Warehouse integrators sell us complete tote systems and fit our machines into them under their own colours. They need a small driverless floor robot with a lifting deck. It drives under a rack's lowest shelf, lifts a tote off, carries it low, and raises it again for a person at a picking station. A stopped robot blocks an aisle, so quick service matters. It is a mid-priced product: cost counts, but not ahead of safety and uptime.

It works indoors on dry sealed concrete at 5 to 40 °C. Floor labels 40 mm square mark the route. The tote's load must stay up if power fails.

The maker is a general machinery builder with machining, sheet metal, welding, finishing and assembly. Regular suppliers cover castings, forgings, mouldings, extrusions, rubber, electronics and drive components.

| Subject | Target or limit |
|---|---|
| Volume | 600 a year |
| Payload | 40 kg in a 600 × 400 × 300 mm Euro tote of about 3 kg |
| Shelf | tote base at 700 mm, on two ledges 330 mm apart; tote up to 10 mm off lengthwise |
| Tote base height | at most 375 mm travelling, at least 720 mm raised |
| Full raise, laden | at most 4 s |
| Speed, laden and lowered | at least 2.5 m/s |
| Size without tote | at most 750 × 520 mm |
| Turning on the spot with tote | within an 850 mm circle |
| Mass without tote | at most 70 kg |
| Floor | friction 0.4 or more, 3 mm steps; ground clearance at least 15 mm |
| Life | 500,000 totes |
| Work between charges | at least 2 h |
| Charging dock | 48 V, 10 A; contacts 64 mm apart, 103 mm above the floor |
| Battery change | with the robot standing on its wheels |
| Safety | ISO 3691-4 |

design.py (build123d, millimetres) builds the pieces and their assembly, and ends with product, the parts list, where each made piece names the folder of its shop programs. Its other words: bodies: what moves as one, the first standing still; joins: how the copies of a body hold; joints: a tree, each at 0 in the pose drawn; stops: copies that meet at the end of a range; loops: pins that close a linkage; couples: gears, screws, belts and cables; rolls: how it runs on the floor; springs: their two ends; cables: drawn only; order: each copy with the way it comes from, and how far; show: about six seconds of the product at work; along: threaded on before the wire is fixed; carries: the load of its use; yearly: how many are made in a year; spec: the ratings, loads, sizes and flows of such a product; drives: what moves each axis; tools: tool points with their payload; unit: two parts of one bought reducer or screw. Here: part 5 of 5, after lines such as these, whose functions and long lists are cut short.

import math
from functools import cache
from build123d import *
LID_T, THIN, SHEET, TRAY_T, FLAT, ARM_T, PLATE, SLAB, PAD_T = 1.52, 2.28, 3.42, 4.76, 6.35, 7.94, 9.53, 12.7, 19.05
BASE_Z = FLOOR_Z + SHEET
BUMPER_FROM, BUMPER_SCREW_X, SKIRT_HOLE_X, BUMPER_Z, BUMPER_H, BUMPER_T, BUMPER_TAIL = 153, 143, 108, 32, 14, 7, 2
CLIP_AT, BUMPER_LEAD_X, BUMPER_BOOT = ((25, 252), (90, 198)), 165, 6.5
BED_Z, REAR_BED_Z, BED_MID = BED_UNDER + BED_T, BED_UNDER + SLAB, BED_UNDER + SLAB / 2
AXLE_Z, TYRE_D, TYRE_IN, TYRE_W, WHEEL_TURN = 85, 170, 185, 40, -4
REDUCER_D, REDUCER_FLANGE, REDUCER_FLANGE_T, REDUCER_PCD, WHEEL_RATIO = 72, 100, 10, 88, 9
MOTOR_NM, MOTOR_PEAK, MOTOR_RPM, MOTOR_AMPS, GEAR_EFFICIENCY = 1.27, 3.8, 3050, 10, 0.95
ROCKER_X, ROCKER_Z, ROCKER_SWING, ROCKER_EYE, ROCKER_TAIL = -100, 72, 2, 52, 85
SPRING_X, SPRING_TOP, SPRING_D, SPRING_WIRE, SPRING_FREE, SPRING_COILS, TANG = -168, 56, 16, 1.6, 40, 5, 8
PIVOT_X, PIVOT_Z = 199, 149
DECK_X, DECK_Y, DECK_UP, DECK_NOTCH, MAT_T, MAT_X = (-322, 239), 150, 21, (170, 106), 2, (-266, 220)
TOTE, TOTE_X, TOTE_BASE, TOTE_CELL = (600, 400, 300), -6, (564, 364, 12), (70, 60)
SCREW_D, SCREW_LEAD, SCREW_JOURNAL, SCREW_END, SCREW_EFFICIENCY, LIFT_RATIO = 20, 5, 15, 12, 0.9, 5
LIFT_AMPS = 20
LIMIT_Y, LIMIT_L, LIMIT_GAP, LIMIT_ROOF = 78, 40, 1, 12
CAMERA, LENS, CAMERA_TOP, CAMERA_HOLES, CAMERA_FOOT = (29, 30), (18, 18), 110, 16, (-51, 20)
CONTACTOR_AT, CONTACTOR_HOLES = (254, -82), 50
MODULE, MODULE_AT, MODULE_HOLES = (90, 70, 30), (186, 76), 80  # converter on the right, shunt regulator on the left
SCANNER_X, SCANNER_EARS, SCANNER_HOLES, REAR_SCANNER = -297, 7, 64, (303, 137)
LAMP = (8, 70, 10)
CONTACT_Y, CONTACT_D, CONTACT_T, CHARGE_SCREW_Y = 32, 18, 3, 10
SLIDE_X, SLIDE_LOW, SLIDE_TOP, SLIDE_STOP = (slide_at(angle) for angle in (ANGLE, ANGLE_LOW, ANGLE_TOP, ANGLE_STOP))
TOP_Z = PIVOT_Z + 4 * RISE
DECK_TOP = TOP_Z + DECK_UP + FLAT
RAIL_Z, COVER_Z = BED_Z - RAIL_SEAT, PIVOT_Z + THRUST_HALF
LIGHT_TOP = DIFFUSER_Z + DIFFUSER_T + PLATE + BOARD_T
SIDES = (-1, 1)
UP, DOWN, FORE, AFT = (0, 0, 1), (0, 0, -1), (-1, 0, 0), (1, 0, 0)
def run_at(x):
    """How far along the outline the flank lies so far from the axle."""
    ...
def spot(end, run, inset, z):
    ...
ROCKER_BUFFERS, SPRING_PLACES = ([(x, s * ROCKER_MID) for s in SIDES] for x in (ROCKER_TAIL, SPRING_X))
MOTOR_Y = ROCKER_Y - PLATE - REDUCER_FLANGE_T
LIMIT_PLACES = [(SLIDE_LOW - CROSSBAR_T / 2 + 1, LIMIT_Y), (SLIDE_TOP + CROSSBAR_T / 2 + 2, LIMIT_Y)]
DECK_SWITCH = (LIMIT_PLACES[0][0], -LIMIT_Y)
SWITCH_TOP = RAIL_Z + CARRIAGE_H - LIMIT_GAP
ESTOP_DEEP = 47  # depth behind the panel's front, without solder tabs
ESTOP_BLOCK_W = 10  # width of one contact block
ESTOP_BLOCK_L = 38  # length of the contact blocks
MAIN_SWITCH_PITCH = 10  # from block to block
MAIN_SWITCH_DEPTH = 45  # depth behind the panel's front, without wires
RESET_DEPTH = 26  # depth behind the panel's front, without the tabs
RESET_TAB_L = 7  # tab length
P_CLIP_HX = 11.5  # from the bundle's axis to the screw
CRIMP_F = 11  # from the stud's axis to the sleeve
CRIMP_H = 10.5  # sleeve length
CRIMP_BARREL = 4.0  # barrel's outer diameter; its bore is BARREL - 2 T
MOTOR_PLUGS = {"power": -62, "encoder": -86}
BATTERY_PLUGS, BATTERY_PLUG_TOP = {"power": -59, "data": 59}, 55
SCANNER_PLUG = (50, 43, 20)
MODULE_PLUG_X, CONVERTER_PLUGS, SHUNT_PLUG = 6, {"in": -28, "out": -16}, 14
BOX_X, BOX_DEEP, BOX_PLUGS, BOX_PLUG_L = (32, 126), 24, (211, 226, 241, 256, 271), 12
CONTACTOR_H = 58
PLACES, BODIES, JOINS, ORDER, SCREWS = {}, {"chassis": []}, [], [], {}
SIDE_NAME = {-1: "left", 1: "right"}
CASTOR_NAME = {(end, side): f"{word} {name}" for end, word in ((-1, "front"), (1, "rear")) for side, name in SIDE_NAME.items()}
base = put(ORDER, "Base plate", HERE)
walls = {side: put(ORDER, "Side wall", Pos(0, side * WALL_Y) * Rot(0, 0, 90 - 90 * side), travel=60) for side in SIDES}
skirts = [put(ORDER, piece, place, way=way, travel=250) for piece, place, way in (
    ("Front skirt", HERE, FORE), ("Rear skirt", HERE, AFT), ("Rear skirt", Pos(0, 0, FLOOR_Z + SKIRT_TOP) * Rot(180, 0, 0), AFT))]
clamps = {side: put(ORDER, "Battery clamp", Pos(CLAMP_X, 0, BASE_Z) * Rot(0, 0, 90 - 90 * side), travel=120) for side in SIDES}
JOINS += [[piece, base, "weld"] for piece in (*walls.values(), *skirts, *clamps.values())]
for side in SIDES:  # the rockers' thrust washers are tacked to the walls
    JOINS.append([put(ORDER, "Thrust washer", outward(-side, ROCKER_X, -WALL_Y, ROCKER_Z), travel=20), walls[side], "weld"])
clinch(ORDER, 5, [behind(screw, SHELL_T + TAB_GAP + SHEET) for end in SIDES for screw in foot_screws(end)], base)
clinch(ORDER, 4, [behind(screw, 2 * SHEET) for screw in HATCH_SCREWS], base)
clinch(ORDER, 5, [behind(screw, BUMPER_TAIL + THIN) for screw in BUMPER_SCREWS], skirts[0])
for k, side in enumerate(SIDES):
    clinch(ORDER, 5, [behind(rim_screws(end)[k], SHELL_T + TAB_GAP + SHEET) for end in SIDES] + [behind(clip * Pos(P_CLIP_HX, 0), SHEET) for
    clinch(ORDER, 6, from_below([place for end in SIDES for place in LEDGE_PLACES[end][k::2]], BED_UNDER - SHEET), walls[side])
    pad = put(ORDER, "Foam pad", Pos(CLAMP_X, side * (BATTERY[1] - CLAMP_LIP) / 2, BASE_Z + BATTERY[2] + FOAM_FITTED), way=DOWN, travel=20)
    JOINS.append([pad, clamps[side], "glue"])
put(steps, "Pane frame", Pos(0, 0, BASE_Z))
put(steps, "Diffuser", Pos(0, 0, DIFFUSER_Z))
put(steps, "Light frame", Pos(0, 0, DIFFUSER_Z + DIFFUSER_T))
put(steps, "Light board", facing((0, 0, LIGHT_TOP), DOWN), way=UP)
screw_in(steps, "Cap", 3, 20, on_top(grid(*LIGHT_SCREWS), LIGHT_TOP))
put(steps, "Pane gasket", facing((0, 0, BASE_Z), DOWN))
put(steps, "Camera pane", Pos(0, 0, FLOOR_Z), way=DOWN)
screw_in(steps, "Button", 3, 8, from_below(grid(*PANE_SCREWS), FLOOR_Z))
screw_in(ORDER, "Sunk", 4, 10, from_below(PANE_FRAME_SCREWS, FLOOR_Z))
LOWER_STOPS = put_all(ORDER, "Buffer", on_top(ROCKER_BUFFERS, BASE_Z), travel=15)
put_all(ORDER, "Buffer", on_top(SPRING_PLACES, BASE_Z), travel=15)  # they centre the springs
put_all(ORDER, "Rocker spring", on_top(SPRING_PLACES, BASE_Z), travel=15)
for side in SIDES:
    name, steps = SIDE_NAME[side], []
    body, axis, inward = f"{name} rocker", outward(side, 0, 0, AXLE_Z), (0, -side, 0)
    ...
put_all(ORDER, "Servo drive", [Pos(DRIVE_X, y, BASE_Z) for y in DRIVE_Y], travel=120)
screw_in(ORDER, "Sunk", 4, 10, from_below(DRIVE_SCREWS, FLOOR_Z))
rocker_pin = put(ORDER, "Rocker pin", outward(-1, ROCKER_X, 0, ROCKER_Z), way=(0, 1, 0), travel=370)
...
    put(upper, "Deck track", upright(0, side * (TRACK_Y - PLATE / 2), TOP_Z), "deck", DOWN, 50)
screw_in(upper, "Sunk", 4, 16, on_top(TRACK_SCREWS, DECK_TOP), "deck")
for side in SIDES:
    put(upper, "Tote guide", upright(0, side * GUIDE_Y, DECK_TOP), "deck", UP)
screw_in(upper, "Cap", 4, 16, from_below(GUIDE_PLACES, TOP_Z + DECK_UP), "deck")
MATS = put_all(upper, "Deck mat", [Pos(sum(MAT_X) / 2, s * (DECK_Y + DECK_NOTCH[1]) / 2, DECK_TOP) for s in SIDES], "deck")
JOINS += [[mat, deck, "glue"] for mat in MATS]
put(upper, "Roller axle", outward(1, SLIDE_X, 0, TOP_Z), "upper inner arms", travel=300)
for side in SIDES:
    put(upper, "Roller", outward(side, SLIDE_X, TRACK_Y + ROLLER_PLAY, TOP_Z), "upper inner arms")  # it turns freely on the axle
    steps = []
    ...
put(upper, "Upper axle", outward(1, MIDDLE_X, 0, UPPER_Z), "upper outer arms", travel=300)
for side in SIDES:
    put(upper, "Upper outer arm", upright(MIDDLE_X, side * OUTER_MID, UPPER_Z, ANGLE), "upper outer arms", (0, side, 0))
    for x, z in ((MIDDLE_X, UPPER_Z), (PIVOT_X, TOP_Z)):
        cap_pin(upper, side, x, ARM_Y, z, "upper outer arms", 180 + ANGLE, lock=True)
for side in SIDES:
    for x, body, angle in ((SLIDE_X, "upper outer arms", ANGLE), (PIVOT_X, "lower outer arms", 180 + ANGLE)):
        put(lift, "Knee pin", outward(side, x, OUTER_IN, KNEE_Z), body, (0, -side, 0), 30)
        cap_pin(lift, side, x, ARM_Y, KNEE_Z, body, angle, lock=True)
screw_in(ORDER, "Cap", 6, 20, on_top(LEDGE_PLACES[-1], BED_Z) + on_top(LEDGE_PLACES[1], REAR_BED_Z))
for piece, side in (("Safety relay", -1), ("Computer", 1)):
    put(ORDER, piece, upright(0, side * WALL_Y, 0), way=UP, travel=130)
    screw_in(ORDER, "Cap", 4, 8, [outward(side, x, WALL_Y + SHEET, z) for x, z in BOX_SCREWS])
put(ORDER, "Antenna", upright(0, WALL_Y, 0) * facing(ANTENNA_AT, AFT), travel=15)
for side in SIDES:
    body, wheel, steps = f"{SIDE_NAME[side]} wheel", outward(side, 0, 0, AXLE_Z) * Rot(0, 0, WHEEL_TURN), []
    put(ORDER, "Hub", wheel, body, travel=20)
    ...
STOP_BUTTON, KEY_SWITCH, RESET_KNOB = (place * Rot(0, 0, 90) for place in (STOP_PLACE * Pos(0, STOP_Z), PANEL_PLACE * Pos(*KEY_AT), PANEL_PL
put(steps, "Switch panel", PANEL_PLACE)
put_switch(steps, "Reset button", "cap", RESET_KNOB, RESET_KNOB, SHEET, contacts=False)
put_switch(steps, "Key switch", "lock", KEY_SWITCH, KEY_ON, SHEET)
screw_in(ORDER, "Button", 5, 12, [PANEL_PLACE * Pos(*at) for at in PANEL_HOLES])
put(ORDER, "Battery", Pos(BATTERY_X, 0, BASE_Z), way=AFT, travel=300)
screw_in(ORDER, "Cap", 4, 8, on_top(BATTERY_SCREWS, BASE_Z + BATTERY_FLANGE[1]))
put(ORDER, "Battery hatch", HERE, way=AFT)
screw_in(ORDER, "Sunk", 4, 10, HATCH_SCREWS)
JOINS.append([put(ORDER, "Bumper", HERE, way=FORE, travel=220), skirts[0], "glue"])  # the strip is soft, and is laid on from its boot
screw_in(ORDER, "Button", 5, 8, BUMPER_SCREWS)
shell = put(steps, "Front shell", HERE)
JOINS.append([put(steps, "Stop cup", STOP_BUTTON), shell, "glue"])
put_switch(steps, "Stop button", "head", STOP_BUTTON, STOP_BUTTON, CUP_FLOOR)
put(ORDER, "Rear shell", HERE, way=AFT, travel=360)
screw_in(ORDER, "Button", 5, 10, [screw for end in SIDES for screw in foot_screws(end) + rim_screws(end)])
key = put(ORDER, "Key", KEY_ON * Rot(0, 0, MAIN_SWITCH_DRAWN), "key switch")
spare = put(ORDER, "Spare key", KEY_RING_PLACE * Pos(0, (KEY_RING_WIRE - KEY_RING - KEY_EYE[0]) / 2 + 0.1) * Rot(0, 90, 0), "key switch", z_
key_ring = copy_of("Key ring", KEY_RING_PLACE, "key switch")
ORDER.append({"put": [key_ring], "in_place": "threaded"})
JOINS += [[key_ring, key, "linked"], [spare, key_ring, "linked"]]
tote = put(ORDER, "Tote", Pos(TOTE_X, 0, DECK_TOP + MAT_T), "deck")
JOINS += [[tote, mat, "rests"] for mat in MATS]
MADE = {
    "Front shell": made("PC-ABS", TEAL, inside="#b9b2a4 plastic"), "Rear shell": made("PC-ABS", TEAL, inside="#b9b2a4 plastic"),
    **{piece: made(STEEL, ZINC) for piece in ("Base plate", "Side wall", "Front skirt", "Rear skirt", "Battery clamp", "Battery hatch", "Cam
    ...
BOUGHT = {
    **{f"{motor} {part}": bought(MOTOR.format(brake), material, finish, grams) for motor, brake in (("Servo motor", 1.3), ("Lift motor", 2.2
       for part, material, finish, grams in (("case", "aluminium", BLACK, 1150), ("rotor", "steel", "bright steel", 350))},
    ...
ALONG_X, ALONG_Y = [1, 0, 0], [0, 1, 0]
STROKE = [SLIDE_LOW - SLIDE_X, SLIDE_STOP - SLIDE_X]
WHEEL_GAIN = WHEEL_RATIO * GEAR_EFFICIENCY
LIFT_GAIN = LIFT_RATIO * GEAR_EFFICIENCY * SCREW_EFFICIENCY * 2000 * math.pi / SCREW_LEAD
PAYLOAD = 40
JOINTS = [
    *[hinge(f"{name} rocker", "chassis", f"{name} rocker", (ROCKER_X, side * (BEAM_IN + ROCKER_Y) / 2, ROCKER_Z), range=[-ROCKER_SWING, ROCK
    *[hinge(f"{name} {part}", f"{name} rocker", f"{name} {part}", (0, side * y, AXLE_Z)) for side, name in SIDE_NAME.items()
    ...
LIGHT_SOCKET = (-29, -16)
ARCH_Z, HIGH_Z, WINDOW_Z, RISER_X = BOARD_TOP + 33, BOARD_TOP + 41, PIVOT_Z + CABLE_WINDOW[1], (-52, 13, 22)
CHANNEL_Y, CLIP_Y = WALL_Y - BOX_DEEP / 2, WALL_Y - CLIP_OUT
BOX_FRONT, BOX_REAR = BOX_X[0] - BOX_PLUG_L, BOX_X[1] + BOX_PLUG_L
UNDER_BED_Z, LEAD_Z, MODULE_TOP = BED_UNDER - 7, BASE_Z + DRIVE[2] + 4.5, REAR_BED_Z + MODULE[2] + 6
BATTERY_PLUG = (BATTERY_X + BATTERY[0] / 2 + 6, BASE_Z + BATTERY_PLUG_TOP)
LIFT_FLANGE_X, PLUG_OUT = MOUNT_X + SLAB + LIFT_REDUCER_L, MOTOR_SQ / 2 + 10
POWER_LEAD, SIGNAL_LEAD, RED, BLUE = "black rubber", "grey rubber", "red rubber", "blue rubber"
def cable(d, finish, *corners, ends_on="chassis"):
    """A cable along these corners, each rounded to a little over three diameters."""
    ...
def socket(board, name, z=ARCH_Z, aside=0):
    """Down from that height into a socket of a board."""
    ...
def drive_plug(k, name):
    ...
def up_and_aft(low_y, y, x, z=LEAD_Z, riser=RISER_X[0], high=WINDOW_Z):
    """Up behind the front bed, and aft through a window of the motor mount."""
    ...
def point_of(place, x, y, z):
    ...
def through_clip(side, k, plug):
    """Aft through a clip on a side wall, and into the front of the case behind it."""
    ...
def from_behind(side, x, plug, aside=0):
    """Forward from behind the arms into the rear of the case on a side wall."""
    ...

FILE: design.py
def motor_cables():
    for k, side in ((0, -1), (2, 1)):
        for name, plug, d, finish in (("motor", "power", 6, "orange rubber"), ("encoder", "encoder", 4.5, "green rubber")):
            y, (start, lead) = side * (MOTOR_Y + MOTOR_PLUGS[plug]), drive_plug(k, name)
            low, high = (-84, -58) if name == "motor" else (-66, -54)  # they rise behind the rockers' pin
            yield cable(d, finish, start, (low, lead[1], LEAD_Z), (high, y, AXLE_Z), (-PLUG_OUT, y, AXLE_Z), ends_on=f"{SIDE_NAME[side]} rocker")
    for name, plug, d, finish, low_y, y, wide in (("motor", "power", 6, "orange rubber", -8, 44, 60), ("encoder", "encoder", 4.5, "green rubber", 8, 52, 69)):
        x = LIFT_FLANGE_X - MOTOR_PLUGS[plug]
        yield cable(d, finish, drive_plug(1, name)[0], *up_and_aft(low_y, y, 45, high=WINDOW_Z - 8), (85, wide, PIVOT_Z), (x, wide, PIVOT_Z), (x, PLUG_OUT, PIVOT_Z))


def power_cables():
    for s, finish in ((-1, RED), (1, BLUE)):
        x, z, y = *BATTERY_PLUG, BATTERY_PLUGS["power"] + 3.6 * s
        yield cable(6, finish, (x, y, z), (x, y, ARCH_Z), (260, y + 8, ARCH_Z), *socket("power", "battery", aside=3.6 * s))
        stud = (CONTACTOR_AT[0], CONTACTOR_AT[1] + 6 * s)
        yield cable(6, RED, (*stud, REAR_BED_Z + CONTACTOR_H), (*stud, ARCH_Z), *socket("power", "contactor", aside=3.6 * s))
        top, end = socket("power", "charger", 232, 2.5 * s)
        entry, bend = (point_of(CHARGE_LUGS[s], CRIMP_F + CRIMP_H + out, 0, CRIMP_BARREL / 2) for out in (0, 15))
        yield cable(3.5, finish, entry, bend, (275, bend[1], 126), (248, s * CONTACT_Y, 124), (220, s * CONTACT_Y, 124), (199, top[1], 160), (199, top[1], 232), top, end)
    x = RISER_X[2]
    yield cable(6, POWER_LEAD, *drive_plug(0, "supply"), *up_and_aft(-108, -87, x), (x, -87, ARCH_Z), *socket("power", "left drive"))
    yield cable(6, POWER_LEAD, *drive_plug(1, "supply"), *up_and_aft(-30, -50, x), (x, -57, ARCH_Z), *socket("power", "lift drive"))
    yield cable(6, POWER_LEAD, *drive_plug(2, "supply"), *up_and_aft(50, 70, x), (x, 70, 186), (x, -27, 186), (x, -27, ARCH_Z), *socket("power", "right drive"))
    x = MODULE_AT[0] + MODULE_PLUG_X
    y = SHUNT_PLUG - MODULE_AT[1]
    yield cable(6, POWER_LEAD, (x, y, MODULE_TOP), (x, y, HIGH_Z), *socket("power", "shunt", HIGH_Z))
    y_in, y_out = (MODULE_AT[1] + at for at in CONVERTER_PLUGS.values())
    yield cable(5, POWER_LEAD, (x, y_in, MODULE_TOP), (x, y_in, 165), (x + 8, 0, 186), (x, 0, ARCH_Z), (160, 0, ARCH_Z), *socket("power", "converter"))
    yield cable(5, POWER_LEAD, (x, y_out, MODULE_TOP), (x, y_out, ARCH_Z), *socket("control", "24 V"))
    entry, bend = (point_of(KEY_SWITCH, 0, y, 8 - MAIN_SWITCH_DEPTH) for y in (20, 40))
    yield cable(4, POWER_LEAD, entry, bend, (*bend[:2], 180), (236, -165, 195), (236, -92, 225), (215, -91, HIGH_Z), (150, -91, HIGH_Z), *socket("power", "key", HIGH_Z))


def signal_cables():
    x, light = RISER_X[1], (LIGHT_SOCKET[0], -LIGHT_SOCKET[1])
    yield cable(5, SIGNAL_LEAD, *drive_plug(0, "bus"), *up_and_aft(-48, -68, x), (x, -68, 196), (x, 26, 196), (x, 26, ARCH_Z), *socket("control", "left drive"))
    yield cable(5, SIGNAL_LEAD, *drive_plug(1, "bus"), *up_and_aft(34, 61, x), (x, 61, ARCH_Z), *socket("control", "lift drive"))
    yield cable(5, SIGNAL_LEAD, *drive_plug(2, "bus"), *up_and_aft(108, 89, x), (x, 88, ARCH_Z), *socket("control", "right drive"))
    yield cable(3, SIGNAL_LEAD, (*light, LIGHT_TOP), (*light, 70), (-29, 23, 100), (-29, 45, WINDOW_Z + 6), (x, 45, WINDOW_Z + 6), (x, 45, ARCH_Z), *socket("control", "light"))
    for (at, side), name, y in zip(LIMIT_PLACES, ("low limit", "top limit"), (77, 82)):
        z = SWITCH_TOP - LIMIT_L
        run = [(at + 30, y - 8, 82), (-170, y - 8, 84), (-110, y - 4, 84), (-80, y, 89)] if name == "low limit" else [(at + 30, y, 84)]
        yield cable(3, SIGNAL_LEAD, (at, side, z), (at, side, 80), *run, *up_and_aft(y, y, x, 89, -61), (x, y, HIGH_Z), *socket("control", name, HIGH_Z))
    y = LAMP[1] / 2
    yield cable(3, SIGNAL_LEAD, (-302, y, COVER_Z - 6), (-302, y + 15, COVER_Z - 6), (-306, y + 15, UNDER_BED_Z), (-200, 36, UNDER_BED_Z), (-61, 36, UNDER_BED_Z), (-61, 53, WINDOW_Z + 7),
                (x, 53, WINDOW_Z + 7), (x, 53, HIGH_Z), *socket("control", "lamp", HIGH_Z))
    x, z, y = *BATTERY_PLUG, BATTERY_PLUGS["data"]
    yield cable(4, SIGNAL_LEAD, (x, y, z), (x, y, ARCH_Z), (240, 52, ARCH_Z), *socket("control", "battery"))
    yield cable(5, POWER_LEAD, *socket("control", "computer")[::-1], (238, 83, ARCH_Z), *from_behind(1, 238, 2))
    plug = CAMERA[0] / 2 + 6
    yield cable(3.5, POWER_LEAD, (plug, 0, 95), (plug + 20, 0, 95), (plug + 25, 30, 108), (50, 96, 128), (70, 108, 149), (76, CHANNEL_Y, 149), (165, CHANNEL_Y, 180), *from_behind(1, 165, 0))

def safety_cables():
    (x, y, z), top = SCANNER_PLUG, COVER_Z + THIN
    for side in SIDES:  # protective fields to the left, Ethernet to the right
        yield cable(6, POWER_LEAD, (SCANNER_X + x, side * y, top + z), (SCANNER_X + x, side * (y + 21), top + z), (-290, side * 66, top + z - 10), (-311, side * 60, 140),
                    (-311, side * 60, UNDER_BED_Z), (-250, side * 60, UNDER_BED_Z), (-190, side * 100, UNDER_BED_Z), (-72, side * 100, UNDER_BED_Z),
                    (-66, side * 155, UNDER_BED_Z), (-66, side * 155, 205), (-58, side * CLIP_Y, CLIP_AT[0][1] - P_CLIP_HX), *through_clip(side, 0, 2)[1:])
    x, z = REAR_SCANNER[0] - x, REAR_SCANNER[1] + z
    yield cable(6, POWER_LEAD, (x, -y, z), (x, -y - 21, z), (x + 15, -y - 21, 205), *from_behind(-1, x + 15, 1))
    x, y = DECK_SWITCH
    yield cable(3, SIGNAL_LEAD, (x, y, SWITCH_TOP - LIMIT_L), (x, y, 80), (-215, -100, 80), (-180, -107, UNDER_BED_Z), (-77, -107, UNDER_BED_Z), (-74, -155, UNDER_BED_Z),
                (-74, -155, 235), (-45, -160, BOX_PLUGS[3]), (0, -CHANNEL_Y, BOX_PLUGS[3]), (BOX_FRONT, -CHANNEL_Y, BOX_PLUGS[3]))
    entry, bend = (point_of(STOP_BUTTON, ESTOP_BLOCK_W / 2, -y, 8 - ESTOP_DEEP) for y in (ESTOP_BLOCK_L / 2, 48))
    yield cable(6, "yellow rubber", entry, bend, (*bend[:2], 255), (-140, -190, 255), (-140, -CLIP_Y, CLIP_AT[1][1] - P_CLIP_HX), *through_clip(-1, 1, 0)[1:])
    lead = spot(-1, -run_at(BUMPER_LEAD_X), THIN + 0.5, BUMPER_Z)
    yield cable(3, POWER_LEAD, lead, (lead.X, -203, BUMPER_Z), (-122, -200, 60), (-122, -196, 150), (-112, -160, 170), (-30, -160, 215), (0, -CHANNEL_Y, BOX_PLUGS[1]), (BOX_FRONT, -CHANNEL_Y, BOX_PLUGS[1]))
    tabs, bend = (point_of(RESET_KNOB, 0, 0, -RESET_DEPTH - RESET_TAB_L - out) for out in (0, 14))
    yield cable(4, SIGNAL_LEAD, tabs, bend, (*bend[:2], 150), (250, -CHANNEL_Y, 175), *from_behind(-1, 250, 0, 2.5))
    entry, bend = (point_of(KEY_SWITCH, MAIN_SWITCH_PITCH, y, 8 - MAIN_SWITCH_DEPTH) for y in (20, 34))
    yield cable(4, SIGNAL_LEAD, entry, bend, (*bend[:2], 165), *from_behind(-1, 170, 0, -2.5))
    x, y = CONTACTOR_AT
    yield cable(3, SIGNAL_LEAD, (x + 25, y, REAR_BED_Z + 35), (x + 36, y, REAR_BED_Z + 35), (x + 36, y, 200), *from_behind(-1, 260, 2))
    yield cable(3, SIGNAL_LEAD, *socket("power", "relay", HIGH_Z)[::-1], (236, -69, HIGH_Z), *from_behind(-1, 236, 3))
    yield cable(8, SIGNAL_LEAD, *socket("control", "relay", HIGH_Z - 3)[::-1], (196, 27, HIGH_Z - 3), (205, -30, 262), (244, -75, 266), *from_behind(-1, 244, 4))


# Rails
#   48 V, 30 A (60 A for 1 s): battery (40 A, 80 A for 5 s), two cores of 6 mm2, main fuse on the power board, contactor on two more such cores, and a 15 A fuse and 2 x 1.5 mm2
#       for the shunt regulator and each servo drive (10 A rated, 30 A peak; the lift's gives 20 A at most). Before the contactor closes, a contact of the safety relay fills the drives' capacitors through a PTC
#       resistor; after a stop it is open too, and a bleeder empties them. The shunt regulator takes the braking energy that a full battery refuses, and a TVS diode the spikes.
#   48 V, 10 A in: the charge contacts, through an ideal diode (0.5 W) and a fuse, so that they are dead until docked.
#   24 V, 5 A (2.9 A used): the converter on the rear bed, which the key enables at run and at tow. It feeds the control board, and through it the drives' logic, the computer,
#       the limit switches, the lights, the buzzer and the safety relay; this feeds the scanners, the contactor's coil and the three brakes.
#   5 V, 0.5 A and 3.3 V, 0.2 A: on the control board, for the microcontroller, the inertial sensor and CAN. The camera takes 5 V from the computer's USB.
# Drivers, inputs and their cables
#   Each motor with its brake: its own servo drive, orange cable (3 x 1 + 2 x 0.25 mm2). Each encoder: the same drive, green cable.
#   Each drive: a black supply cable from the power board, and a grey one from the control board with 24 V, CAN, both channels of safe torque off, the brake's supply and
#       the encoder's two tracks. The wheels share their lines of torque off and brake supply, and a release. The lift has lines of its own, no release, and both limit switches.
#   Inputs of the safety relay: both scanners' protective fields, stop button (two channels, yellow cable), bumper, reset button, the key's run and tow contacts and the deck switch;
#       through the control board the three encoders, the limit switches and the microcontroller's watchdog pulse.
#   At a stop the relay takes away the lift's torque and brake supply at once. It asks the wheels for 1.5 m/s2, then takes away their torque, their brakes' supply and the contactor.
#       The front field grows with the speed, to 3.9 m at 3 m/s: 3 of braking on a floor with a friction of 0.4 or more, 0.6 for 0.2 s of response, and 0.3 to spare.
#   Backward, or with the deck up, the relay allows 0.3 m/s. The deck counts as down only while the low limit switch is on and the deck switch off. Both must change over together
#       as the lift's encoder begins to count; if one doesn't, the robot stays slow until it is mended.
#   The stop button's cable has a loop and a plug: the front shell is drawn forward, unplugged and lifted away with the button in it.
#   Key switch: run, off, tow. Its middle contact enables the converter at both run and tow (black cable); the outer ones tell the relay which it is (grey cable). At tow the wheels'
#       brakes are open while the reset button is held; the lift's brake gets no supply, and holds. If the battery is flat, a service pack on the charge contacts feeds this.
#   Floor light, signal lamp, buzzer (on the board) and the battery's data: control board. Floor camera, antenna and the front scanner's Ethernet: computer. No cable runs up the arms.
# Leads end in keyed plugs, ring lugs or screw terminals, and are tied into looms; but for the charge lugs only their cables are drawn
CABLES = [*motor_cables(), *power_cables(), *signal_cables(), *safety_cables()]

product = {
    "name": "Scissor-lift tote AMR",
    "yearly": 600,
    "pieces": {**{piece: {"folder": piece.lower().replace(" ", "_"), **entry} for piece, entry in MADE.items()}, **BOUGHT},
    "bodies": BODIES,
    "joins": JOINS,
    "joints": JOINTS,
    "loops": [{"between": ["lower outer arms", "slide"], "at": [SLIDE_X, 0, PIVOT_Z], "axis": ALONG_Y},
              {"between": ["upper inner arms", "lower outer arms"], "at": [PIVOT_X, 0, KNEE_Z], "axis": ALONG_Y},
              {"between": ["deck", "upper inner arms"], "type": "slot", "at": [SLIDE_X, 0, TOP_Z], "axis": ALONG_Y, "along": ALONG_X}],
    "couples": [*[{"follows": f"{name} rotor", "drive": f"{name} wheel", "ratio": WHEEL_RATIO, "between": [f"Wheel reducer input-{k}", f"Wheel reducer output-{k}"], "unit": True}
                  for k, name in enumerate(SIDE_NAME.values(), 1)],
                {"follows": "screw", "drive": "lift", "ratio": -360 / SCREW_LEAD, "between": ["Ball screw-1", "Ball nut-1"], "unit": True},
                {"follows": "lift rotor", "drive": "screw", "ratio": LIFT_RATIO, "between": ["Lift reducer input-1", "Lift reducer output-1"], "unit": True}],
    "stops": [{"joint": "lift", "at": STROKE[0], "between": ["Deck track-1", RESTS[0]]}, {"joint": "lift", "at": STROKE[1], "between": ["Crossbar-1", TOP_STOPS[0]]},
              *[{"joint": f"{name} rocker", "at": at, "between": [f"Rocker-{k + 1}", buffers[k]]} for k, name in enumerate(SIDE_NAME.values())
                for at, buffers in ((-ROCKER_SWING, UPPER_STOPS), (ROCKER_SWING, LOWER_STOPS))]],
    "springs": [{"copy": f"Rocker spring-{k}", "from": ["chassis", [x, y, BASE_Z]], "to": [f"{name} rocker", [x, y, SPRING_TOP]]}
                for k, (name, (x, y)) in enumerate(zip(SIDE_NAME.values(), SPRING_PLACES), 1)],
    "drives": [*[{"joint": f"{name} wheel", "by": [f"Servo motor case-{k}", f"Servo motor rotor-{k}"], "rated": round(MOTOR_NM * WHEEL_GAIN, 1),
                  "peak": round(MOTOR_PEAK * WHEEL_GAIN), "speed": round(MOTOR_RPM * 6 / WHEEL_RATIO), "brake": True} for k, name in enumerate(SIDE_NAME.values(), 1)],
               {"joint": "lift", "by": ["Lift motor case-1", "Lift motor rotor-1"], "rated": round(MOTOR_NM * LIFT_GAIN, -2),
                "peak": round(MOTOR_NM * LIFT_AMPS / MOTOR_AMPS * LIFT_GAIN, -2), "speed": MOTOR_RPM * SCREW_LEAD // (60 * LIFT_RATIO), "brake": True}],
    "tools": [{"on": "Deck plate-1", "at": [TOTE_X, 0, DECK_TOP + MAT_T], "payload_kg": PAYLOAD}],
    # It also steers and turns on the spot, by driving its wheels at different speeds
    "rolls": {"along": list(FORE), "wheels": [["left wheel", "Tyre-1"], ["right wheel", "Tyre-2"],
                                              *[[f"{name} castor wheels", f"Castor wheels-{k}"] for k, name in enumerate(CASTOR_NAME.values(), 1)]]},
    "carries": [{"on": MATS, "newtons": round(PAYLOAD * 9.81)}],
    "cables": CABLES,
    "order": ORDER,
    "show": [{"move": {"lift": STROKE[0]}, "seconds": 1.8}, {"move": {"roll": 600}, "seconds": 1.4}, {"move": {"lift": SLIDE_TOP - SLIDE_X}, "seconds": 2.1},
             {"move": {"lift": 0, "roll": 0}, "seconds": 1.4}],
    # The mass is an estimate: 55 kg for the robot, and the empty tote.
    "spec": {"grams": 57800, "volts": 48, "watts": 1200},
}
